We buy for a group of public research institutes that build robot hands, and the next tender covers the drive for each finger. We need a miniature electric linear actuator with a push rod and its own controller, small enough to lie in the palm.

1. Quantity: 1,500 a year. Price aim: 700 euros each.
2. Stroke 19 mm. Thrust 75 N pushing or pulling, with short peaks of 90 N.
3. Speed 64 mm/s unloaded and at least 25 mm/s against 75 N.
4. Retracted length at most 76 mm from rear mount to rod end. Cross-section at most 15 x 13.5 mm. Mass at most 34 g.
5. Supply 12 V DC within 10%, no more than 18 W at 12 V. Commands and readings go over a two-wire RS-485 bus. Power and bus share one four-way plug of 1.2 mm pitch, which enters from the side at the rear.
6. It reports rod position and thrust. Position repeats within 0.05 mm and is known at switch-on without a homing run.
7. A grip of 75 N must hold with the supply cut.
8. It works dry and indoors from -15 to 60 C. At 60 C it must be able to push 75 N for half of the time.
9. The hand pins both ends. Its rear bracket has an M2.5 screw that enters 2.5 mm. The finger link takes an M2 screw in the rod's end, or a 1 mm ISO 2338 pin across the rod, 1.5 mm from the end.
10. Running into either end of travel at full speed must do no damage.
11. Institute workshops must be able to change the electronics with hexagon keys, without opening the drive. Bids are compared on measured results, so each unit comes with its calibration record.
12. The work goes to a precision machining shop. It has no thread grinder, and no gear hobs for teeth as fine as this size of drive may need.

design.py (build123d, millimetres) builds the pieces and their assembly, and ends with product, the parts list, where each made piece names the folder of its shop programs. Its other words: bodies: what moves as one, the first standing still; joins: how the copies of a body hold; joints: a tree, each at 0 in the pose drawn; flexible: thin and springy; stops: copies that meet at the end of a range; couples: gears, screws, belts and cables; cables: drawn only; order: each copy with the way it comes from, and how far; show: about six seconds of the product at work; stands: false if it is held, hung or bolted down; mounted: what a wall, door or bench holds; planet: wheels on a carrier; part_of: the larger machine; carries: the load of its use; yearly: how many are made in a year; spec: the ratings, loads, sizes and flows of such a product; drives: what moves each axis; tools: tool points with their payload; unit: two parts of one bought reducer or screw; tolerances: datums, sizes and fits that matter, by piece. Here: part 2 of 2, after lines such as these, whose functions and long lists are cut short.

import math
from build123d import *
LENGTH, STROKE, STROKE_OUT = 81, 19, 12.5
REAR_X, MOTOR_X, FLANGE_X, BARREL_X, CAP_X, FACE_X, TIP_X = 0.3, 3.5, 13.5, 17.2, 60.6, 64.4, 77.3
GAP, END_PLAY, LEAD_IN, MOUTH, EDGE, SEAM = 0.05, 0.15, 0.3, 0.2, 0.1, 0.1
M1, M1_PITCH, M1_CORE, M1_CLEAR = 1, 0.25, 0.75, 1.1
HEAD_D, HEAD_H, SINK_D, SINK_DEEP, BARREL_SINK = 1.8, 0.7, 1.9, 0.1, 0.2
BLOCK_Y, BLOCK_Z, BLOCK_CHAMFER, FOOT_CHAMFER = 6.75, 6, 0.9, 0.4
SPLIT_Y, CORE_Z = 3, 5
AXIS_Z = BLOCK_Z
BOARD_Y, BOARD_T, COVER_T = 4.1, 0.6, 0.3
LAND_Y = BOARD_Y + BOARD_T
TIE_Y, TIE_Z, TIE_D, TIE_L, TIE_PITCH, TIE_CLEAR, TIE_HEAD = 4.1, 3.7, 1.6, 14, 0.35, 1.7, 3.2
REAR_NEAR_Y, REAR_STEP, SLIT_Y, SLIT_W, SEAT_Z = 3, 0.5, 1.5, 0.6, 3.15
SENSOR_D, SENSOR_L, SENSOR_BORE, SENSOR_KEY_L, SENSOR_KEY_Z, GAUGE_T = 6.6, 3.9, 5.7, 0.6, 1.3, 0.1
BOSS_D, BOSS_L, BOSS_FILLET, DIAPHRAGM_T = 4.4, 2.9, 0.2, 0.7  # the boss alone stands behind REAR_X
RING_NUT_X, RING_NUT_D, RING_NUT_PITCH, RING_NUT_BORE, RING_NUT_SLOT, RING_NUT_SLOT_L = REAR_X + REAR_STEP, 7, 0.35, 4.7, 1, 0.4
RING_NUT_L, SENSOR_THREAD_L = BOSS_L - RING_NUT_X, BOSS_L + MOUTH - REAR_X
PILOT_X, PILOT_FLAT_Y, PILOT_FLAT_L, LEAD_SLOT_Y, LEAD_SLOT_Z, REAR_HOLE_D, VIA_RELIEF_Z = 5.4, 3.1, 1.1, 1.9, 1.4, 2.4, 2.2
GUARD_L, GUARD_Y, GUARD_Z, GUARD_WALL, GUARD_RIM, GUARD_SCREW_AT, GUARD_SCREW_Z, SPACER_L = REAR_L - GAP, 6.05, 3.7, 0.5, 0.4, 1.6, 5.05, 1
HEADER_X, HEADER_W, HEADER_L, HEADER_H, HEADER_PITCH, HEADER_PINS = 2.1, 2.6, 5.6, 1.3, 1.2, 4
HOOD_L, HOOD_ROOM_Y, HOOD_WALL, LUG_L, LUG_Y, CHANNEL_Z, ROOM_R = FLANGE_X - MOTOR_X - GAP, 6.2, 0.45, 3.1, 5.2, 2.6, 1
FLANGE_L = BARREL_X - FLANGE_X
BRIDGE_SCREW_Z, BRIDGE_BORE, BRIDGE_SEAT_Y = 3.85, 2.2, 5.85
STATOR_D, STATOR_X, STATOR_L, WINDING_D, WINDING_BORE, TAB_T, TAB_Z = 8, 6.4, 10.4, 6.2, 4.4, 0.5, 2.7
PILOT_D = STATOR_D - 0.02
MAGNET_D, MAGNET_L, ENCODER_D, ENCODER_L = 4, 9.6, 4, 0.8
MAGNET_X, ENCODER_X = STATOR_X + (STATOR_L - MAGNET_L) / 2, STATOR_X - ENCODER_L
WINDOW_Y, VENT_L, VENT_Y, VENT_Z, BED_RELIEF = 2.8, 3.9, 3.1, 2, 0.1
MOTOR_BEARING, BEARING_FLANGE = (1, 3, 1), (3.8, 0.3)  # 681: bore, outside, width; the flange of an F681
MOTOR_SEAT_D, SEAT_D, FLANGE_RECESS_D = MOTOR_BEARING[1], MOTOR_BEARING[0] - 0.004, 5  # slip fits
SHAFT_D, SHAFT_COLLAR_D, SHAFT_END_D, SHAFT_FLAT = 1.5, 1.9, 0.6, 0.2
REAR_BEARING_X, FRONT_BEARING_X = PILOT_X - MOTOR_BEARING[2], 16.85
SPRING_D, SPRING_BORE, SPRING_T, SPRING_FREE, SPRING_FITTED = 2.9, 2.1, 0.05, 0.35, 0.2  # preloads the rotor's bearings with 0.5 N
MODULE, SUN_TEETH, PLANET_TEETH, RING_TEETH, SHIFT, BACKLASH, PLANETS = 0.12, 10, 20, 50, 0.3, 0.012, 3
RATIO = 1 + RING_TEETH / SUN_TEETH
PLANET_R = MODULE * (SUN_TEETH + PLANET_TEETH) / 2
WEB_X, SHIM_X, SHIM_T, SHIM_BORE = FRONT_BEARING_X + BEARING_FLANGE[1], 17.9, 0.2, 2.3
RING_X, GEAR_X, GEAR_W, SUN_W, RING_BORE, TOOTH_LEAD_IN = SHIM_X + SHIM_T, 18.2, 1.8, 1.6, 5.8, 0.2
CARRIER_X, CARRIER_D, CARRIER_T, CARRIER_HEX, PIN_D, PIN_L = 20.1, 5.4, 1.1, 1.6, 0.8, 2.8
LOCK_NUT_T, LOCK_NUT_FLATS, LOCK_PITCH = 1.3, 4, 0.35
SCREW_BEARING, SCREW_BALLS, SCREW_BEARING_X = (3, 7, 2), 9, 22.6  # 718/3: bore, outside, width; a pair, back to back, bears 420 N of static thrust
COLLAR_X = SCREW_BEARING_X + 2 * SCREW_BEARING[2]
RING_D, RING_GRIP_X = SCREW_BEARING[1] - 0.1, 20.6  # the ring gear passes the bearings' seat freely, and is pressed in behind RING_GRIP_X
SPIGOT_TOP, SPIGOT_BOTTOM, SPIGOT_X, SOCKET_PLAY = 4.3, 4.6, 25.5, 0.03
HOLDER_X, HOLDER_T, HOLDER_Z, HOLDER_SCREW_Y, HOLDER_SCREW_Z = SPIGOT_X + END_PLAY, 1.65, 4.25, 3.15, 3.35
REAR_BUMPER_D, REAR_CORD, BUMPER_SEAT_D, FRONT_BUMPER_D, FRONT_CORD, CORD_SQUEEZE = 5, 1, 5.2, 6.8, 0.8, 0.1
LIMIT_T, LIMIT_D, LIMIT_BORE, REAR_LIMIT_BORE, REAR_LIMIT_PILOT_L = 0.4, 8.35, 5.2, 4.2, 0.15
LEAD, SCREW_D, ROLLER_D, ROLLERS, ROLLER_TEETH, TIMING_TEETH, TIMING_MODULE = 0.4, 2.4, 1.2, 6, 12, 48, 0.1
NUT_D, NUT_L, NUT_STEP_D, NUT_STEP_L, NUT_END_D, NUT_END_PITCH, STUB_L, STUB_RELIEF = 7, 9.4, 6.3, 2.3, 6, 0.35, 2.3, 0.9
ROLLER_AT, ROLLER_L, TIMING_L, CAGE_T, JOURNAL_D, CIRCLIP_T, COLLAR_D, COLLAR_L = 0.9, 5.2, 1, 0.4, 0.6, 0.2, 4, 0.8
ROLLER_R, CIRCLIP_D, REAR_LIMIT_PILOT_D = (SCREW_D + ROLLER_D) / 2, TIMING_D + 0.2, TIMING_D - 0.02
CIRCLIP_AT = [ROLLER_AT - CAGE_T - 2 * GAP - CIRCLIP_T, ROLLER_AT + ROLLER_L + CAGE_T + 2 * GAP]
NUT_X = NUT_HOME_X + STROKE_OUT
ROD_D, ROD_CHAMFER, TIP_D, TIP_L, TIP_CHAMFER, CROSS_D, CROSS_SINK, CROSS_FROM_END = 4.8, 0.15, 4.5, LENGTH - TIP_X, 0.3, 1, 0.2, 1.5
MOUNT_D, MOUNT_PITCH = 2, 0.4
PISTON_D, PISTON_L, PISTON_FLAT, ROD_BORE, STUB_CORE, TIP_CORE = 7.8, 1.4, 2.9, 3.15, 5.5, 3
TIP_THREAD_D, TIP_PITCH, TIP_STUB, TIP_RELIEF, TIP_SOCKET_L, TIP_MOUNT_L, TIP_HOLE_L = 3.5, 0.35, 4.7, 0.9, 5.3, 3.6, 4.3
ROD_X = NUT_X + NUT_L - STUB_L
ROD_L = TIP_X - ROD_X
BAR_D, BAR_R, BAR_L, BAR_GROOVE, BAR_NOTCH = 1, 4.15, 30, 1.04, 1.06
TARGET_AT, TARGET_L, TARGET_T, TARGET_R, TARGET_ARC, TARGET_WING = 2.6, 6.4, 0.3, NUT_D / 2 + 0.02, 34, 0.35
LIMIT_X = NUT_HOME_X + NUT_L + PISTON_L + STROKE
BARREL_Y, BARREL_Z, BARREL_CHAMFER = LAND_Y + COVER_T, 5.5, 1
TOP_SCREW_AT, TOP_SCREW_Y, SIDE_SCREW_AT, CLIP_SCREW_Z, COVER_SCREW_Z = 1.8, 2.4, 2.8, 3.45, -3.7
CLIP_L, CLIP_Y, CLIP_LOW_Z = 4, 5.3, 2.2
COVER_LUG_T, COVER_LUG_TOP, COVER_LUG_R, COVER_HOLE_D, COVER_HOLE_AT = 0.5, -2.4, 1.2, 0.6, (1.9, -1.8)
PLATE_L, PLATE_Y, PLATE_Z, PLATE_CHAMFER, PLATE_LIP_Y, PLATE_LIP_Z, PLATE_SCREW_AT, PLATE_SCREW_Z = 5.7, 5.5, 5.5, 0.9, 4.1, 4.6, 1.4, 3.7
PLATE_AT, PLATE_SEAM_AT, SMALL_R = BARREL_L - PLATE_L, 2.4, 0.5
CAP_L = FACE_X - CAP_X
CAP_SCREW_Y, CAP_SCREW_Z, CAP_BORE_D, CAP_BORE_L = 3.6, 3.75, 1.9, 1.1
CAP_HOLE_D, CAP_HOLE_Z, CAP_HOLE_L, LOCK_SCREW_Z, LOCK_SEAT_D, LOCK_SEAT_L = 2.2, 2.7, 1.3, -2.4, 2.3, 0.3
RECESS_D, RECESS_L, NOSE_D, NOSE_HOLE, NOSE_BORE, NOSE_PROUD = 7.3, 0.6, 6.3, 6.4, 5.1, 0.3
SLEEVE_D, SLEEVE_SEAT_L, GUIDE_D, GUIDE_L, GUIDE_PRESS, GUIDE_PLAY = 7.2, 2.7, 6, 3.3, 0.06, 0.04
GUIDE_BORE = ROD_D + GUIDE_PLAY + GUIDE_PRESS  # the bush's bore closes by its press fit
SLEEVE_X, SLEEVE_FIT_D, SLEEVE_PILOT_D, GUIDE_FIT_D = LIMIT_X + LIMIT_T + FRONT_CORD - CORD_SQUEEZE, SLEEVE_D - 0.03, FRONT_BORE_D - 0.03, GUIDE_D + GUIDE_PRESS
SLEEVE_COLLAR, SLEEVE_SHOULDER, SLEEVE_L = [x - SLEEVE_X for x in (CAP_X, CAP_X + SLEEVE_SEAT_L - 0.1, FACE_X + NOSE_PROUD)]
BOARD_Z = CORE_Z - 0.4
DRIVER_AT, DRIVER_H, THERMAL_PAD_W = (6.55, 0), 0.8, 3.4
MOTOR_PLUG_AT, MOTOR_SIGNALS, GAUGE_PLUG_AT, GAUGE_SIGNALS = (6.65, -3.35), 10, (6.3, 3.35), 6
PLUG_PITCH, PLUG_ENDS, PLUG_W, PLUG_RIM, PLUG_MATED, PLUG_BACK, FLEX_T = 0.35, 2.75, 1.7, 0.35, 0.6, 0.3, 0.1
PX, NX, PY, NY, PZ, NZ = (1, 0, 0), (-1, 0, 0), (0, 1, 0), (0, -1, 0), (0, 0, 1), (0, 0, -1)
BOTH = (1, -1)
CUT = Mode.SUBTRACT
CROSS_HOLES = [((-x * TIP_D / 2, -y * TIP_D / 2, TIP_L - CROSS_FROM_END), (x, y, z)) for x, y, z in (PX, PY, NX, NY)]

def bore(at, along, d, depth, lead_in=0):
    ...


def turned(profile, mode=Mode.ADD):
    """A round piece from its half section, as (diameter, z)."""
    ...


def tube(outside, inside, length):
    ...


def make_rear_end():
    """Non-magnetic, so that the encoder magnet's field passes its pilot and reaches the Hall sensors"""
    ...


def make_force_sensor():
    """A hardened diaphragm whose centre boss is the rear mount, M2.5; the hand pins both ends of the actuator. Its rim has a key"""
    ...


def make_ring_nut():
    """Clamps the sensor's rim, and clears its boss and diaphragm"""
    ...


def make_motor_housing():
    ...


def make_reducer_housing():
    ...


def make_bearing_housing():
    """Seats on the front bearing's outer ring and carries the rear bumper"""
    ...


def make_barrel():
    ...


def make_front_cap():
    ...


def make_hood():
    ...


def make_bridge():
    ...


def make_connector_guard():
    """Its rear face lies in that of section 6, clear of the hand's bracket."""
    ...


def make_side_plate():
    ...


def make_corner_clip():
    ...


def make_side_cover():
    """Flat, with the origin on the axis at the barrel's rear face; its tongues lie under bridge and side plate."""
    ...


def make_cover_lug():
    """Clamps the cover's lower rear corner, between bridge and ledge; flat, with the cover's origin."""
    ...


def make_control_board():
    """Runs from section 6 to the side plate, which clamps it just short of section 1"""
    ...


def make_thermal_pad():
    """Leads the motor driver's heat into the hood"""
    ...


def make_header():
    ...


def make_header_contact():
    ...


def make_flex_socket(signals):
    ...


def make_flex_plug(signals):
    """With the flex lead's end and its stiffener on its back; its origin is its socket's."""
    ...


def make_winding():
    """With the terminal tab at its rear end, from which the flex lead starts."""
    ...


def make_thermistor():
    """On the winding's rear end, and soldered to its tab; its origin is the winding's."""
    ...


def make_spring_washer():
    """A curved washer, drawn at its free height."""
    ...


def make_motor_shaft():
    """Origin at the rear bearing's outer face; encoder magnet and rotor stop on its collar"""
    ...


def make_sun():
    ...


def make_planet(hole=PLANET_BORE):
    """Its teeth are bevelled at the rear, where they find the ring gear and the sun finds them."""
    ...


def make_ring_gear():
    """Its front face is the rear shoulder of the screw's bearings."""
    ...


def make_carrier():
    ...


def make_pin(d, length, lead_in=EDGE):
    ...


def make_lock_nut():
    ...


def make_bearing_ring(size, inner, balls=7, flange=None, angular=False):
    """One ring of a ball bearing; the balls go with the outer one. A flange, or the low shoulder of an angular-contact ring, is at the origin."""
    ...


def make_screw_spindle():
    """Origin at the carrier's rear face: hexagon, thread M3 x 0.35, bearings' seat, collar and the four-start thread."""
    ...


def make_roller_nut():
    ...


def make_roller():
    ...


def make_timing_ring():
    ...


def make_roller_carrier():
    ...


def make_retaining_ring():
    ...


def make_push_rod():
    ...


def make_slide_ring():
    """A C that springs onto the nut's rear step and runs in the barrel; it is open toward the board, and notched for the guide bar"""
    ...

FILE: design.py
def make_rod_tip():
    """Origin at its shoulder; female M2 for the finger's link, and cross holes for an ISO 2338 pin of 1 mm."""
    with BuildPart() as tip:
        turned([(0, -TIP_STUB), (TIP_CORE, -TIP_STUB), (TIP_THREAD_D, (TIP_THREAD_D - TIP_CORE) / 2 - TIP_STUB), (TIP_THREAD_D, -TIP_RELIEF), (TIP_CORE, -TIP_RELIEF),
                (TIP_CORE, 0), (TIP_D - 2 * MOUTH, 0), (TIP_D, MOUTH), (TIP_D, TIP_L - TIP_CHAMFER), (TIP_D - 2 * TIP_CHAMFER, TIP_L), (0, TIP_L)])
        bore((0, 0, TIP_L), NZ, MOUNT_D, TIP_MOUNT_L, EDGE)
        bore((0, 0, TIP_L), NZ, MOUNT_D - MOUNT_PITCH, TIP_HOLE_L)
        for at, along in CROSS_HOLES:
            bore(at, along, CROSS_D, TIP_D / 2, CROSS_SINK)
    return tip.part


def make_position_target():
    """A copper saddle on the nut, facing the board's coils; its origin is on the nut's axis"""
    with BuildPart() as target:
        with BuildSketch():
            with BuildLine():
                arc = CenterArc((0, 0), TARGET_R + TARGET_T / 2, 180 - TARGET_ARC / 2, TARGET_ARC)
                Line(arc @ 0, arc @ 0 - TARGET_WING * (arc % 0))
                Line(arc @ 1, arc @ 1 + TARGET_WING * (arc % 1))
            trace(line_width=TARGET_T)
        extrude(amount=TARGET_L, dir=PZ)
    return target.part


def make_guide_sleeve():
    """Centres the cap on the barrel and holds the guide block; its nose is the bright ring round the rod."""
    with BuildPart() as sleeve:
        turned([(GUIDE_D + 2 * MOUTH, 0), (SLEEVE_PILOT_D - 2 * MOUTH, 0), (SLEEVE_PILOT_D, MOUTH), (SLEEVE_PILOT_D, SLEEVE_COLLAR), (SLEEVE_FIT_D, SLEEVE_COLLAR),
                (SLEEVE_FIT_D, SLEEVE_SHOULDER - MOUTH), (SLEEVE_FIT_D - 2 * MOUTH, SLEEVE_SHOULDER), (NOSE_D, SLEEVE_SHOULDER), (NOSE_D, SLEEVE_L - EDGE),
                (NOSE_D - 2 * EDGE, SLEEVE_L), (NOSE_BORE, SLEEVE_L), (NOSE_BORE, GUIDE_L), (GUIDE_D, GUIDE_L), (GUIDE_D, MOUTH)])
    return sleeve.part


def make_guide_block():
    with BuildPart() as guide:
        turned([(GUIDE_BORE + 2 * LEAD_IN, 0), (GUIDE_FIT_D, 0), (GUIDE_FIT_D, GUIDE_L - LEAD_IN), (GUIDE_FIT_D - 2 * LEAD_IN, GUIDE_L), (GUIDE_BORE, GUIDE_L), (GUIDE_BORE, LEAD_IN)])
    return guide.part


def make_limit_washer():
    return tube(LIMIT_D, LIMIT_BORE, LIMIT_T)


def make_rear_limit_washer():
    """Closes the nut's mouth, keeps the slide ring on, and meets the rear bumper"""
    with BuildPart() as washer:
        turned([(REAR_LIMIT_BORE, 0), (NUT_D, 0), (NUT_D, LIMIT_T), (REAR_LIMIT_PILOT_D, LIMIT_T), (REAR_LIMIT_PILOT_D, LIMIT_T + REAR_LIMIT_PILOT_L), (REAR_LIMIT_BORE, LIMIT_T + REAR_LIMIT_PILOT_L)])
    return washer.part


def make_thrust_washer():
    return tube(RING_D - 0.25, SHIM_BORE, SHIM_T)


def make_o_ring(inside, cord):
    with BuildPart() as ring:
        Torus((inside + cord) / 2, cord / 2)
    return ring.part


def make_screw(length, d=M1, head_d=HEAD_D, head_h=HEAD_H, key=0.7):
    """Socket head; origin under the head."""
    with BuildPart() as screw:
        turned([(0, -length), (0.75 * d, -length), (d, d / 8 - length), (d, 0), (head_d, 0), (head_d, head_h - 0.12), (head_d - 0.24, head_h), (0, head_h)])
        with BuildSketch(Plane.XY.offset(head_h)):
            RegularPolygon(key / 2, 6, major_radius=False)
        extrude(amount=-0.65 * head_h, mode=CUT)
    return screw.part


def make_sunk_screw(length, head_d=SINK_D, key=0.7):
    """Countersunk, or headless; origin in its top face."""
    head = [(M1, (M1 - head_d) / 2)] if head_d > M1 else []
    with BuildPart() as screw:
        turned([(0, -length), (M1_CORE, -length), (M1, M1 / 8 - length), *head, (head_d, 0), (0, 0)])
        with BuildSketch():
            RegularPolygon(key / 2, 6, major_radius=False)
        extrude(amount=-0.4, mode=CUT)
    return screw.part


def place(x, y=0, z=0, out=None):
    """A place beside the axis; out is the way that a screw's head, or a flat piece's top, looks."""
    return Location(Plane((x, y, AXIS_Z + z), z_dir=out)) if out else Location((x, y, AXIS_Z + z))


def coaxial(x, radius=0, angle=0, spin=0):
    """A round piece with its Z along the rod, at a radius and angle from the axis, and turned about itself."""
    return place(x) * Plane.YZ.location * Rot(0, 0, angle) * Pos(radius, 0, 0) * Rot(0, 0, spin)


def on_side(x, y, z=0):
    """A flat piece on the cover side."""
    return place(x, -y, z) * Plane.XZ.location


PLANET_ANGLES = [360 * k / PLANETS for k in range(PLANETS)]
ROLLER_ANGLES = [360 * k / ROLLERS for k in range(ROLLERS)]
CORNERS = [(s, t) for s in BOTH for t in BOTH]
PLATE_X = BARREL_X + PLATE_AT
LOCK_TIP_Y = math.sqrt((SLEEVE_FIT_D / 2) ** 2 - (LOCK_SCREW_Z + M1_CORE / 2) ** 2)

if __name__ == "__main__":
    plate, planet, pin, roller, contact = make_side_plate(), make_planet(), make_pin(PIN_D, PIN_L), make_roller(), make_header_contact()
    timing_ring, roller_carrier, retaining_ring = make_timing_ring(), make_roller_carrier(), make_retaining_ring()
    screw_inner, screw_outer = make_bearing_ring(SCREW_BEARING, True), make_bearing_ring(SCREW_BEARING, False, SCREW_BALLS, angular=True)
    back_to_back = [coaxial(SCREW_BEARING_X), coaxial(COLLAR_X) * Rot(180, 0, 0)]
    tie_screw, spacer = make_screw(TIE_L, TIE_D, 3, 1.6, 1.5), tube(1.7, M1_CLEAR, SPACER_L)
    socket = {length: make_screw(length) for length in (2, 2.5, 3, 5)}
    sunk = {length: make_sunk_screw(length) for length in (1.6, 2)}
    assembly = Compound(children=[
        place(FLANGE_X) * make_reducer_housing(),  # Reducer housing-1
        place(MOTOR_X) * make_motor_housing(),  # Motor housing-1
        place(REAR_X) * make_rear_end(),  # Rear end-1
        place(HOLDER_X) * make_bearing_housing(),  # Bearing housing-1
        place(BARREL_X) * make_barrel(),  # Barrel-1
        place(CAP_X) * make_front_cap(),  # Front cap-1
        place(MOTOR_X) * make_hood(),  # Hood-1
        place(FLANGE_X) * make_bridge(),  # Flange bridge-1
        place(REAR_X) * make_connector_guard(),  # Connector guard-1
        place(BARREL_X) * make_corner_clip(),  # Corner clip-1
        on_side(BARREL_X, LAND_Y) * make_side_cover(),  # Side cover-1
        on_side(BARREL_X, BARREL_Y) * make_cover_lug(),  # Cover lug-1
        *[place(PLATE_X) * Rot(turn, 0, 0) * plate for turn in (0, 180)],  # Side plate
        coaxial(0) * make_force_sensor(),  # Force sensor-1
        coaxial(RING_NUT_X) * make_ring_nut(),  # Ring nut-1
        coaxial(BOSS_L + DIAPHRAGM_T) * tube(SENSOR_BORE - 0.2, BOSS_D - 0.8, GAUGE_T),  # Strain gauge-1
        on_side(0, BOARD_Y) * make_control_board(),  # Control board-1
        on_side(DRIVER_AT[0], HOOD_ROOM_Y, DRIVER_AT[1]) * make_thermal_pad(),  # Thermal pad-1
        on_side(HEADER_X, LAND_Y) * make_header(),  # Connector-1
        *[on_side(HEADER_X, LAND_Y + 0.4, HEADER_PITCH * (k - (HEADER_PINS - 1) / 2)) * contact for k in range(HEADER_PINS)],  # Connector contact
        on_side(MOTOR_PLUG_AT[0], LAND_Y, MOTOR_PLUG_AT[1]) * make_flex_socket(MOTOR_SIGNALS),  # Motor socket-1
        on_side(MOTOR_PLUG_AT[0], LAND_Y, MOTOR_PLUG_AT[1]) * make_flex_plug(MOTOR_SIGNALS),  # Motor plug-1
        on_side(GAUGE_PLUG_AT[0], LAND_Y, GAUGE_PLUG_AT[1]) * make_flex_socket(GAUGE_SIGNALS),  # Gauge socket-1
        on_side(GAUGE_PLUG_AT[0], LAND_Y, GAUGE_PLUG_AT[1]) * make_flex_plug(GAUGE_SIGNALS),  # Gauge plug-1
        coaxial(STATOR_X) * tube(PILOT_D, WINDING_D, STATOR_L),  # Motor return sleeve-1
        coaxial(STATOR_X) * make_winding(),  # Motor stator-1
        coaxial(STATOR_X) * make_thermistor(),  # Winding thermistor-1
        coaxial(MAGNET_X) * tube(MAGNET_D, SHAFT_D + 0.03, MAGNET_L),  # Motor rotor-1
        coaxial(REAR_BEARING_X) * make_motor_shaft(),  # Motor shaft-1
        coaxial(ENCODER_X) * tube(ENCODER_D, SHAFT_D + 0.03, ENCODER_L),  # Encoder magnet-1
        coaxial(REAR_BEARING_X - SPRING_FITTED) * make_spring_washer(),  # Spring washer-1
        coaxial(REAR_BEARING_X) * make_bearing_ring(MOTOR_BEARING, True),  # Motor bearing inner ring-1
        coaxial(REAR_BEARING_X) * make_bearing_ring(MOTOR_BEARING, False),  # Motor bearing outer ring-1
        coaxial(FRONT_BEARING_X) * make_bearing_ring(MOTOR_BEARING, True),  # Flanged bearing inner ring-1
        coaxial(FRONT_BEARING_X) * make_bearing_ring(MOTOR_BEARING, False, flange=BEARING_FLANGE),  # Flanged bearing outer ring-1
        coaxial(SHIM_X) * make_thrust_washer(),  # Thrust washer-1
        coaxial(RING_X, spin=180 / RING_TEETH) * make_ring_gear(),  # Ring gear-1
        coaxial(GEAR_X) * make_sun(),  # Sun gear-1
        *[coaxial(GEAR_X, PLANET_R, a, (180 - a * RING_TEETH) / PLANET_TEETH) * planet for a in PLANET_ANGLES],  # Planet gear
        *[coaxial(CARRIER_X + CARRIER_T - PIN_L, PLANET_R, a) * pin for a in PLANET_ANGLES],  # Planet pin
        coaxial(CARRIER_X) * make_carrier(),  # Planet carrier-1
        coaxial(SCREW_BEARING_X - LOCK_NUT_T) * make_lock_nut(),  # Lock nut-1
        *[seat * screw_inner for seat in back_to_back],  # Screw bearing inner ring
        *[seat * screw_outer for seat in back_to_back],  # Screw bearing outer ring
        coaxial(CARRIER_X) * make_screw_spindle(),  # Roller screw spindle-1
        coaxial(NUT_X) * make_roller_nut(),  # Roller nut-1
        *[coaxial(NUT_X + ROLLER_AT, ROLLER_R, a, (180 - a * TIMING_TEETH) / ROLLER_TEETH) * roller for a in ROLLER_ANGLES],  # Roller
        *[coaxial(NUT_X + ROLLER_AT + z, spin=180 / TIMING_TEETH) * timing_ring for z in (0, ROLLER_L - TIMING_L)],  # Timing ring
        *[coaxial(NUT_X + ROLLER_AT + z) * roller_carrier for z in (-CAGE_T - GAP, ROLLER_L + GAP)],  # Roller carrier
        *[coaxial(NUT_X + z) * retaining_ring for z in CIRCLIP_AT],  # Retaining ring
        coaxial(ROD_X) * make_push_rod(),  # Push rod-1
        coaxial(TIP_X) * make_rod_tip(),  # Rod tip-1
        coaxial(NUT_X + TARGET_AT) * make_position_target(),  # Position target-1
        coaxial(NUT_X + GAP) * make_slide_ring(),  # Slide ring-1
        coaxial(NUT_X - LIMIT_T) * make_rear_limit_washer(),  # Rear limit washer-1
        coaxial(LIMIT_X - BAR_L - 0.1, BAR_R, -90) * make_pin(BAR_D, BAR_L, LEAD_IN),  # Guide bar-1
        coaxial(HOLDER_X + HOLDER_T + REAR_CORD / 2) * make_o_ring(REAR_BUMPER_D, REAR_CORD),  # Rear bumper-1
        coaxial(LIMIT_X) * make_limit_washer(),  # Limit washer-1
        coaxial(SLEEVE_X - (FRONT_CORD - CORD_SQUEEZE) / 2) * make_o_ring(FRONT_BUMPER_D, FRONT_CORD),  # Front bumper-1
        coaxial(SLEEVE_X) * make_guide_sleeve(),  # Guide sleeve-1
        coaxial(SLEEVE_X) * make_guide_block(),  # Guide block-1
        *[place(REAR_X + TIE_D, TIE_Y, s * TIE_Z, NX) * tie_screw for s in BOTH],  # Tie screw, thread lock
        *[place(HOLDER_X + HOLDER_T, s * HOLDER_SCREW_Y, t * HOLDER_SCREW_Z, PX) * socket[3] for s, t in CORNERS],  # Bearing screw, thread lock
        *[place(BARREL_X + TOP_SCREW_AT, s * TOP_SCREW_Y, t * (BARREL_Z - BARREL_SINK), (0, 0, t)) * sunk[2] for s, t in CORNERS],  # Barrel screw, thread lock
        *[place(FACE_X - CAP_BORE_L, s * CAP_SCREW_Y, t * CAP_SCREW_Z, PX) * socket[5] for s, t in CORNERS],  # Cap screw, thread lock
        *[place(PLATE_X + PLATE_SCREW_AT, s * (PLATE_Y - SINK_DEEP), t * PLATE_SCREW_Z, (0, s, 0)) * sunk[2] for s, t in CORNERS],  # Plate screw, thread lock
        *[place(FLANGE_X + FLANGE_L / 2, -BRIDGE_SEAT_Y, s * BRIDGE_SCREW_Z, NY) * socket[2.5] for s in BOTH],  # Bridge screw, thread lock
        *[place(REAR_X + GUARD_SCREW_AT, -REAR_NEAR_Y - GUARD_WALL, s * GUARD_SCREW_Z, NY) * spacer for s in BOTH],  # Guard spacer
        *[place(REAR_X + GUARD_SCREW_AT, -REAR_NEAR_Y - GUARD_WALL - SPACER_L, s * GUARD_SCREW_Z, NY) * socket[3] for s in BOTH],  # Guard screw, thread lock
        place(BARREL_X + SIDE_SCREW_AT, -CLIP_Y, CLIP_SCREW_Z, NY) * sunk[1.6],  # Clip screw, thread lock-1
        place(BARREL_X + SIDE_SCREW_AT, -BARREL_Y - COVER_LUG_T, COVER_SCREW_Z, NY) * socket[2],  # Cover screw, thread lock-1
        place(CAP_X + CAP_L / 2, -LOCK_TIP_Y - 2, LOCK_SCREW_Z, NY) * socket[2],  # Sleeve screw, thread lock-1
        place(CAP_X + CAP_L / 2, -SLEEVE_FIT_D / 2 - 1.5, 0, NY) * make_sunk_screw(1.5, M1, 0.5),  # Set screw, thread lock-1
    ])

BLACK, HARD = "black anodised", "bearing steel 100Cr6, hardened"
ROLLER_SCREW = "planetary roller screw 2.4 x 0.4, four starts, nut 7 x 9.4, 60 HRC"
THRUST_PAIR = "angular-contact ball bearing 718/3, 3 x 7 x 2, 25 degrees, matched for a preloaded pair"
MOTOR = "frameless coreless brushless motor 8 x 10.4, two poles, N42SH, 12 V, 70000 rpm, 1.5 mNm/A, 1.8 ohm, class 155, with thermistor and flex lead"
HEADER = "keyed top-entry header, 4 way, 1.2 mm pitch, 2 A"


def made(folder, material, finish, *threads):
    return {"folder": folder, "material": material, "finish": finish, **({"threads": list(threads)} if threads else {})}


def bought(name, grams, finish="steel", material="steel", **more):
    return {"bought": name, "grams": grams, "finish": finish, "material": material, **more}


def thread(male, d, pitch, start, end):
    return {"male": male, "d": d, "pitch": pitch, "from": start, "to": end}


def screw_m1(kind, length, finish="stainless steel", head=0):
    return bought(f"{kind} M1x{length}", round(0.0058 * length + (0 if "set" in kind else 0.004 if head else 0.011), 3), finish, "stainless steel", threads=[thread(True, M1, M1_PITCH, [0, 0, -head], [0, 0, -length])])


def copies(piece, count):
    return [f"{piece}-{k + 1}" for k in range(count)]


def put(names, way, travel=12):
    return {"put": [names] if isinstance(names, str) else names, "from": way, "travel": travel}


def flex_lead(plug_at, *points):
    """A flex lead through places beside the axis, each with its direction, and then round the board's edge to its plug."""
    x, z = plug_at
    side = math.copysign(1, z)
    edge, inward = side * (BOARD_Z + CORE_Z) / 2, (0, 0, -side)
    points += (((x, -BOARD_Y + 0.5, edge), NY), ((x, -LAND_Y - 0.2, edge), NY), ((x, -LAND_Y - PLUG_MATED - FLEX_T / 2, z + side * PLUG_W / 2), inward))
    return {"d": FLEX_T, "finish": "#c88a3c plastic", "through": [["housing", [x, y, AXIS_Z + z], way] for (x, y, z), way in points]}


ROLLER_SET = ["Roller screw spindle-1", "Roller nut-1", *copies("Roller", ROLLERS), *copies("Timing ring", 2), *copies("Roller carrier", 2), *copies("Retaining ring", 2)]

product = {
    "name": "Miniature servo linear actuator with planetary roller screw, for robot hands",
    "yearly": 1500,
    "pieces": {
        "Reducer housing": made("reducer_housing", "steel C45", "black oxide"),
        "Motor housing": made("motor_housing", "aluminium 7075-T6", BLACK),
        "Rear end": made("rear_end", "stainless steel 303", "black oxide", thread(False, RING_NUT_D, RING_NUT_PITCH, [0, 0, 0], [SENSOR_THREAD_L, 0, 0])),
        "Bearing housing": made("bearing_housing", "steel C45", "black oxide"),
        "Barrel": made("barrel", "aluminium 7075-T6", BLACK),
        "Front cap": made("front_cap", "aluminium 7075-T6", BLACK),
        "Hood": made("hood", "aluminium 7075-T6", BLACK),
        "Flange bridge": made("flange_bridge", "aluminium 7075-T6", BLACK),
        "Connector guard": made("connector_guard", "aluminium 7075-T6", BLACK),
        "Corner clip": made("corner_clip", "aluminium 7075-T6", BLACK),
        "Side cover": made("side_cover", "aluminium 5052-H32", BLACK),
        "Cover lug": made("cover_lug", "aluminium 5052-H32", BLACK),
        "Side plate": made("side_plate", "aluminium 7075-T6", BLACK),
        "Force sensor": made("force_sensor", "stainless steel 420", "stainless steel"),
        "Ring nut": made("ring_nut", "stainless steel 303", "stainless steel", thread(True, RING_NUT_D, RING_NUT_PITCH, [0, 0, 0], [0, 0, RING_NUT_L])),
        "Control board": made("control_board", "FR4", "green"),
        "Motor shaft": made("motor_shaft", "stainless steel 420", "stainless steel"),
        "Thrust washer": made("thrust_washer", "spring steel", "steel"),
        "Ring gear": made("ring_gear", "alloy steel 42CrMo4", "steel"),
        "Sun gear": made("sun_gear", "alloy steel 42CrMo4", "steel"),
        "Planet gear": made("planet_gear", "alloy steel 42CrMo4", "steel"),
        "Planet carrier": made("planet_carrier", "alloy steel 42CrMo4", "steel"),
        "Lock nut": made("lock_nut", "stainless steel 303", "stainless steel", thread(False, SCREW_BEARING[0], LOCK_PITCH, [0, 0, 0], [0, 0, LOCK_NUT_T])),
        "Push rod": made("push_rod", "stainless steel 303", "stainless steel", thread(True, NUT_END_D, NUT_END_PITCH, [0, 0, 0], [0, 0, STUB_L - STUB_RELIEF]),
                         thread(False, TIP_THREAD_D, TIP_PITCH, [0, 0, ROD_L], [0, 0, ROD_L - TIP_SOCKET_L])),
        "Rod tip": made("rod_tip", "stainless steel 303", "stainless steel", thread(True, TIP_THREAD_D, TIP_PITCH, [0, 0, -TIP_RELIEF], [0, 0, -TIP_STUB])),
        "Position target": made("position_target", "copper", "copper"),
        "Limit washer": made("limit_washer", "stainless steel 303", "stainless steel"),
        "Rear limit washer": made("rear_limit_washer", "stainless steel 303", "stainless steel"),
        "Slide ring": {**made("slide_ring", "acetal (POM)", "black plastic"), "flexible": True},
        "Guide sleeve": made("guide_sleeve", "stainless steel 303", "stainless steel"),
        "Guide block": made("guide_block", "acetal (POM)", "black plastic"),
        "Strain gauge": bought("silicon strain gauges on a flex lead, temperature-compensated full bridge, 1000 ohm", 0.01, "#c88a3c plastic", "polyimide"),
        "Thermal pad": bought("self-adhesive thermal gap pad 3.4 x 3.4 x 0.8, 6 W/mK", 0.02, "grey rubber", "silicone"),
        "Connector": bought(HEADER, 0.03, "#f3efe4 plastic", "PA6"),
        "Connector contact": bought(HEADER, 0.004, "gold", "phosphor bronze"),
        "Motor socket": bought("board-to-flex socket, 0.35 mm pitch, 10 + 2 way, 0.3 A and 5 A", 0.005, "black plastic", "LCP"),
        "Motor plug": bought("board-to-flex plug, 0.35 mm pitch, 10 + 2 way, 0.3 A and 5 A", 0.008, "#c88a3c plastic", "LCP"),
        "Gauge socket": bought("board-to-flex socket, 0.35 mm pitch, 6 + 2 way", 0.004, "black plastic", "LCP"),
        "Gauge plug": bought("board-to-flex plug, 0.35 mm pitch, 6 + 2 way", 0.007, "#c88a3c plastic", "LCP"),
        "Winding thermistor": bought(MOTOR, 0.0002, "black plastic", "ceramic"),
        "Motor return sleeve": bought(MOTOR, 1.6, "dark grey steel"),
        "Motor stator": bought(MOTOR, 1.07, "copper", "copper"),
        "Motor rotor": bought(MOTOR, 0.78, "nickel", "neodymium"),
        "Encoder magnet": bought("encoder ring magnet 4 x 1.5 x 0.8, N42SH, diametric", 0.065, "nickel", "neodymium"),
        "Motor bearing inner ring": bought("ball bearing 681, 1 x 3 x 1", 0.01),
        "Motor bearing outer ring": bought("ball bearing 681, 1 x 3 x 1", 0.02),
        "Flanged bearing inner ring": bought("flanged ball bearing F681, 1 x 3 x 1", 0.01),
        "Flanged bearing outer ring": bought("flanged ball bearing F681, 1 x 3 x 1", 0.03),
        "Spring washer": bought("curved spring washer 2.1 x 2.9 x 0.05, free height 0.35", 0.001, "stainless steel", "stainless spring steel 301", flexible=True),
        "Screw bearing inner ring": bought(THRUST_PAIR, 0.1),
        "Screw bearing outer ring": bought(THRUST_PAIR, 0.22),
        "Planet pin": bought("hardened needle roller 0.8 x 2.8", 0.01),
        "Guide bar": bought("hardened ground pin 1 x 30, with tapered ends", 0.18),
        "Roller screw spindle": bought(ROLLER_SCREW, 1.37, "steel", HARD, threads=[thread(True, SCREW_BEARING[0], LOCK_PITCH, [0, 0, CARRIER_T + 0.15], [0, 0, SCREW_BEARING_X - CARRIER_X + 0.4])]),
        "Roller nut": bought(ROLLER_SCREW, 1, "steel", HARD, threads=[thread(False, NUT_END_D, NUT_END_PITCH, [0, 0, NUT_L], [0, 0, NUT_L - STUB_L - 0.1])]),
        "Roller": bought(ROLLER_SCREW, 0.045, "dark grey steel", HARD),
        "Timing ring": bought(ROLLER_SCREW, 0.05, "steel", HARD),
        "Roller carrier": bought(ROLLER_SCREW, 0.045, "bronze", "phosphor bronze"),
        "Retaining ring": bought(ROLLER_SCREW, 0.02, "blackened steel"),
        "Rear bumper": {"bought": f"ORING {REAR_BUMPER_D}x{REAR_CORD}", "material": "rubber NBR"},
        "Front bumper": {"bought": f"ORING {FRONT_BUMPER_D}x{FRONT_CORD}", "material": "rubber NBR"},
        "Tie screw, thread lock": {"bought": f"ISO4762 M{TIE_D}x{TIE_L}"},
        "Bearing screw, thread lock": screw_m1("socket head screw", 3),
        "Guard screw, thread lock": screw_m1("socket head screw", 3),
        "Cap screw, thread lock": screw_m1("black socket head screw", 5, "blackened steel"),
        "Bridge screw, thread lock": screw_m1("socket head screw", 2.5),
        "Cover screw, thread lock": screw_m1("socket head screw", 2),
        "Sleeve screw, thread lock": screw_m1("socket head screw", 2),
        "Barrel screw, thread lock": screw_m1("countersunk socket screw", 2, head=0.45),
        "Plate screw, thread lock": screw_m1("countersunk socket screw", 2, head=0.45),
        "Clip screw, thread lock": screw_m1("countersunk socket screw", 1.6, head=0.45),
        "Set screw, thread lock": screw_m1("socket set screw", 1.5),
        "Guard spacer": bought("spacer sleeve 1.1 x 1.7 x 1", 0.01, "stainless steel", "stainless steel"),
    },
    # The bearings' balls are drawn fast to the outer rings
    "bodies": {
        "housing": ["Reducer housing-1"],
        "rod": ["Push rod-1", "Rod tip-1", "Position target-1", "Roller nut-1", "Slide ring-1", "Rear limit washer-1", *copies("Timing ring", 2), *copies("Retaining ring", 2)],
        "screw": ["Roller screw spindle-1", *copies("Screw bearing inner ring", 2), "Lock nut-1", "Planet carrier-1", *copies("Planet pin", PLANETS)],
        "rotor": ["Motor shaft-1", "Motor rotor-1", "Encoder magnet-1", "Sun gear-1", "Motor bearing inner ring-1", "Flanged bearing inner ring-1"],
        **{f"planet {k + 1}": [name] for k, name in enumerate(copies("Planet gear", PLANETS))},
        "cage": copies("Roller carrier", 2),
        **{f"roller {k + 1}": [name] for k, name in enumerate(copies("Roller", ROLLERS))},
    },
    "joins": [
        ["Strain gauge-1", "Force sensor-1", "glue"], ["Connector-1", "Control board-1", "solder"], ["Thermal pad-1", "Hood-1", "glue"],
        ["Motor socket-1", "Control board-1", "solder"], ["Motor plug-1", "Motor socket-1", "press"],
        ["Gauge socket-1", "Control board-1", "solder"], ["Gauge plug-1", "Gauge socket-1", "press"],
        ["Motor return sleeve-1", "Motor housing-1", "glue"], ["Motor rotor-1", "Motor shaft-1", "glue"],
        ["Encoder magnet-1", "Motor shaft-1", "glue"], ["Sun gear-1", "Motor shaft-1", "glue"],  # the encoder magnet's poles point the same way as the rotor's
        # Three of the motor's bearing rings are bonded; the rear outer ring slides in its seat before the spring washer
        ["Motor bearing inner ring-1", "Motor shaft-1", "glue"], ["Flanged bearing inner ring-1", "Motor shaft-1", "glue"], ["Flanged bearing outer ring-1", "Reducer housing-1", "glue"],
        ["Ring gear-1", "Reducer housing-1", "press"], ["Planet carrier-1", "Roller screw spindle-1", "press"],
        *[[name, "Planet carrier-1", "press"] for name in copies("Planet pin", PLANETS)],
        ["Position target-1", "Roller nut-1", "glue"], ["Rear limit washer-1", "Roller nut-1", "glue"], ["Slide ring-1", "Roller nut-1", "press"], ["Guide bar-1", "Barrel-1", "glue"],
        ["Guide block-1", "Guide sleeve-1", "press"],
        ["Rear bumper-1", "Bearing housing-1", "glue"],  # the O-ring is stretched over the nose and bonded
        # Thread lock
        ["Push rod-1", "Roller nut-1", "glue"], ["Rod tip-1", "Push rod-1", "glue"], ["Lock nut-1", "Roller screw spindle-1", "glue"], ["Ring nut-1", "Rear end-1", "glue"],
    ],

    "joints": [
        {"name": "stroke", "type": "slide", "on": "housing", "moves": "rod", "at": [SLEEVE_X + GUIDE_L / 2, 0, AXIS_Z], "axis": PX, "range": [-STROKE_OUT, STROKE - STROKE_OUT]},
        {"name": "screw", "type": "hinge", "on": "housing", "moves": "screw", "at": [SCREW_BEARING_X + SCREW_BEARING[2], 0, AXIS_Z], "axis": PX},
        {"name": "rotor", "type": "hinge", "on": "housing", "moves": "rotor", "at": [STATOR_X + STATOR_L / 2, 0, AXIS_Z], "axis": PX},
        *[{"name": f"planet {k + 1}", "type": "hinge", "on": "screw", "moves": f"planet {k + 1}", "at": list(coaxial(GEAR_X + GEAR_W / 2, PLANET_R, a).position), "axis": PX}
          for k, a in enumerate(PLANET_ANGLES)],
        {"name": "cage", "type": "hinge", "on": "rod", "moves": "cage", "at": [NUT_X + ROLLER_AT, 0, AXIS_Z], "axis": PX},
        *[{"name": f"roller {k + 1}", "type": "hinge", "on": "cage", "moves": f"roller {k + 1}", "at": list(coaxial(NUT_X + ROLLER_AT, ROLLER_R, a).position), "axis": PX}
          for k, a in enumerate(ROLLER_ANGLES)],
    ],
    "stops": [
        {"joint": "stroke", "at": -STROKE_OUT, "between": ["Rear limit washer-1", "Rear bumper-1"]},
        {"joint": "stroke", "at": STROKE - STROKE_OUT, "between": ["Push rod-1", "Limit washer-1"]},
    ],
    # The rotor drives all that is listed here as following the stroke. The spindle's thread bears on the rollers, theirs on the nut,
    # and the rollers' teeth run in the timing rings; each couple names the nearest pair
    "couples": [
        {"follows": "screw", "drive": "stroke", "ratio": -360 / LEAD, "between": ["Roller screw spindle-1", "Timing ring-1"], "unit": True},
        {"follows": "rotor", "drive": "screw", "ratio": RATIO, "between": ["Sun gear-1", "Planet gear-1"], "planet": True},
        *[{"follows": f"planet {k + 1}", "drive": "screw", "ratio": -RING_TEETH / PLANET_TEETH, "between": [name, "Ring gear-1"], "planet": True}
          for k, name in enumerate(copies("Planet gear", PLANETS))],
        {"follows": "cage", "drive": "screw", "ratio": SCREW_D / (4 * ROLLER_R), "between": ["Roller carrier-1", "Roller screw spindle-1"], "unit": True},
        *[{"follows": f"roller {k + 1}", "drive": "cage", "ratio": -TIMING_TEETH / ROLLER_TEETH, "between": [name, "Roller carrier-1"], "unit": True}
          for k, name in enumerate(copies("Roller", ROLLERS))],
    ],
    # Through 6 : 1 and 0.4 lead at 48 %, 75 N takes 1.65 mNm (1.1 A, 2.2 W in the cold winding) and 90 N 1.4 A; the current is limited to 1.5 A.
    # 64 mm/s is 57600 rpm; at 10.8 V and 60 C the rod makes 65 mm/s free and 48 mm/s against 75 N. Gears and screw are greased.
    # The screw locks itself, so a grip is held without current. The winding bears 75 N for good at 20 C, and half of the time at 60 C;
    # by its thermistor the controller cuts the current back at 130 C, and by the sensor on its own chip at 95 C, which guards guides, bumpers and board.
    "drives": [{"joint": "stroke", "by": ["Motor stator-1", "Motor rotor-1"], "rated": 75, "peak": 90, "speed": 64, "brake": False}],
    "tools": [{"on": "Rod tip-1", "at": [LENGTH, 0, AXIS_Z], "payload_kg": 7.6}],
    # 12 V +-10 %: from the host on connector pins 1 and 2 (2 A), through a 2 A fuse and a series diode; 0.05 A at rest, up to 0.5 A running free, 1.5 A at most.
    # Above 14 V a clamp on the board leads the rotor's braking energy (38 mJ) into a resistor.
    # 3.3 V, 0.04 A: from the board's regulator, for controller, bus transceiver (pins 3 and 4, RS-485), sensors and gauge.
    # Motor: three-phase driver with current sensing (5 A peak); its flex lead carries three phases and the thermistor's pair to the motor socket.
    # Rotor angle: two Hall sensors over the encoder magnet. Rod position: two printed coils over the copper target.
    # Force: the gauge's flex lead carries the bridge's four wires to the gauge socket and the bridge amplifier. The two plugs differ in length.
    # There is no brake, fan or stop button: the host stops the drive by cutting the 12 V, and the rod stays where it is.
    "cables": [
        flex_lead(MOTOR_PLUG_AT, ((STATOR_X - TAB_T / 2, -WINDOW_Y - 0.2, -TAB_Z), NZ), ((MOTOR_PLUG_AT[0], -WINDOW_Y - 0.2, 0.4 - BOARD_Z), NZ)),
        flex_lead(GAUGE_PLUG_AT, ((BOSS_L + DIAPHRAGM_T + GAUGE_T, -LEAD_SLOT_Y - 0.4, 0), PX), ((SENSOR_L + SENSOR_KEY_L - 0.1, -LEAD_SLOT_Y - 0.4, 0), PX),
                  ((PILOT_X - 0.45, -PILOT_FLAT_Y - 0.15, LEAD_SLOT_Z - 0.3), PZ), ((PILOT_X - 0.45, -PILOT_FLAT_Y - 0.15, TAB_Z), PZ), ((GAUGE_PLUG_AT[0], -WINDOW_Y - 0.2, BOARD_Z - 0.4), PZ)),
    ],
    "order": [
        {"put": ["Reducer housing-1"]},
        put("Thrust washer-1", PX),
        put("Ring gear-1", PX),
        {"group": "screw", "steps": [
            {"put": ROLLER_SET},
            put("Slide ring-1", NX, 30),
            put("Rear limit washer-1", NX, 30),
            {"group": "holder", "steps": [{"put": ["Bearing housing-1"]}, put("Rear bumper-1", PX)]},
            put("@holder", NX),
            *[put([f"Screw bearing inner ring-{k}", f"Screw bearing outer ring-{k}"], NX) for k in (2, 1)],
            put("Lock nut-1", NX),
            {"group": "carrier", "steps": [{"put": ["Planet carrier-1"]}, put(copies("Planet pin", PLANETS), NX)]},
            put("@carrier", NX),
            put(copies("Planet gear", PLANETS), NX)]},
        put("@screw", PX),
        put(copies("Bearing screw, thread lock", 4), PX, 35),
        put(["Motor return sleeve-1", "Motor stator-1", "Winding thermistor-1"], NX),
        put("Motor housing-1", NX, 15),
        {"group": "rotor", "steps": [
            {"put": ["Motor shaft-1"]},
            put("Motor rotor-1", PX, 15),
            put(["Flanged bearing inner ring-1", "Flanged bearing outer ring-1"], PX),
            put("Sun gear-1", PX),
            put("Encoder magnet-1", NX),
            put(["Motor bearing inner ring-1", "Motor bearing outer ring-1"], NX)]},
        put("@rotor", NX, 20),
        {"group": "rear", "steps": [
            {"put": ["Rear end-1"]},
            {"group": "sensor", "steps": [{"put": ["Force sensor-1"]}, put("Strain gauge-1", PX)]},
            put("@sensor", NX),  # pushed in without turning, with its key and its lead in the slot
            put("Ring nut-1", NX),
            put("Spring washer-1", PX)]},
        put("@rear", NX),
        put(copies("Tie screw, thread lock", 2), NX, 18),
        put("Push rod-1", PX),  # rod, tip, lock nut and ring nut are screwed in, not pushed
        put("Position target-1", NY),
        {"group": "barrel", "steps": [{"put": ["Barrel-1"]}, put("Guide bar-1", PX, 40)]},
        put("@barrel", PX, 65),
        put(copies("Barrel screw, thread lock", 4)[0::2], PZ),
        put(copies("Barrel screw, thread lock", 4)[1::2], NZ),
        put("Limit washer-1", PX, 25),
        put("Front bumper-1", PX, 25),
        {"group": "guide", "steps": [
            {"put": ["Guide sleeve-1"]}, put("Guide block-1", NX), put("Front cap-1", PX), put(["Set screw, thread lock-1", "Sleeve screw, thread lock-1"], NY)]},
        put("@guide", PX, 25),
        put(copies("Cap screw, thread lock", 4), PX, 20),
        put("Rod tip-1", PX),
        {"group": "board", "steps": [{"put": ["Control board-1"]}, put(["Connector-1", *copies("Connector contact", HEADER_PINS)], NY), put(["Motor socket-1", "Gauge socket-1"], NY)]},
        put("@board", NY),  # between the two flex leads, which are then folded over its edges
        put(["Motor plug-1", "Gauge plug-1"], NY),
        put("Side cover-1", NY),
        {"group": "hood", "steps": [{"put": ["Hood-1"]}, put("Thermal pad-1", PY)]},
        put("@hood", NY),
        put("Flange bridge-1", NY),
        put(copies("Bridge screw, thread lock", 2), NY),
        put("Connector guard-1", NY),
        put(copies("Guard spacer", 2), NY),
        put(copies("Guard screw, thread lock", 2), NY),
        put(["Corner clip-1", "Cover lug-1"], NY),
        put(["Clip screw, thread lock-1", "Cover screw, thread lock-1"], NY),
        put("Side plate-1", NY),
        put(copies("Plate screw, thread lock", 4)[2:], NY),
        put("Side plate-2", PY),
        put(copies("Plate screw, thread lock", 4)[:2], PY),
    ],
    "show": [{"move": {"stroke": STROKE - STROKE_OUT}, "seconds": 1}, {"move": {"stroke": -STROKE_OUT}, "seconds": 2},
             {"move": {"stroke": STROKE - STROKE_OUT}, "seconds": 2}, {"move": {"stroke": 0}, "seconds": 1}],
    "carries": [{"on": ["Rod tip-1"], "newtons": 75, "way": NX}],
    "tolerances": {
        "Reducer housing": {"features": [{"at": [x - FLANGE_X, d / 2, 0], "size": "H6"} for x, d in ((WEB_X + 0.4, MOTOR_SEAT_D), (RING_GRIP_X - 1, RING_D), (SPIGOT_X - 2, SCREW_BEARING[1]))]},
        "Rod tip": {"features": [{"at": [0.8 * x, 0.8 * y, z + CROSS_D / 2], "size": "H7"} for (x, y, z), _ in CROSS_HOLES]},
        "Rear end": {"features": [{"at": [REAR_BEARING_X - REAR_X + 0.5, MOTOR_SEAT_D / 2, 0], "size": "H6"}]},
        "Planet carrier": {"features": [{"at": [PLANET_R * math.cos(a), PLANET_R * math.sin(a), CARRIER_T / 2], "size": "H5", "position": 0.03} for a in map(math.radians, PLANET_ANGLES)]},
    },
    "stands": False, "mounted": ["Force sensor-1"], "part_of": "robot hand",
    "spec": {"grams": 34, "size": [LENGTH, 2 * BLOCK_Y, None], "volts": 12, "watts": 18, "celsius": [-15, 60],
             "work": [{"drive": "stroke", "by": "motor", "out": "stroke", "travel": STROKE, "newtons": 75, "rated": 75}], "mates": [["Rod tip-1", "M2"], ["Force sensor-1", "M2.5"]], "loads": [{"on": "Rod tip-1", "newtons": 75, "way": PX}]},
}
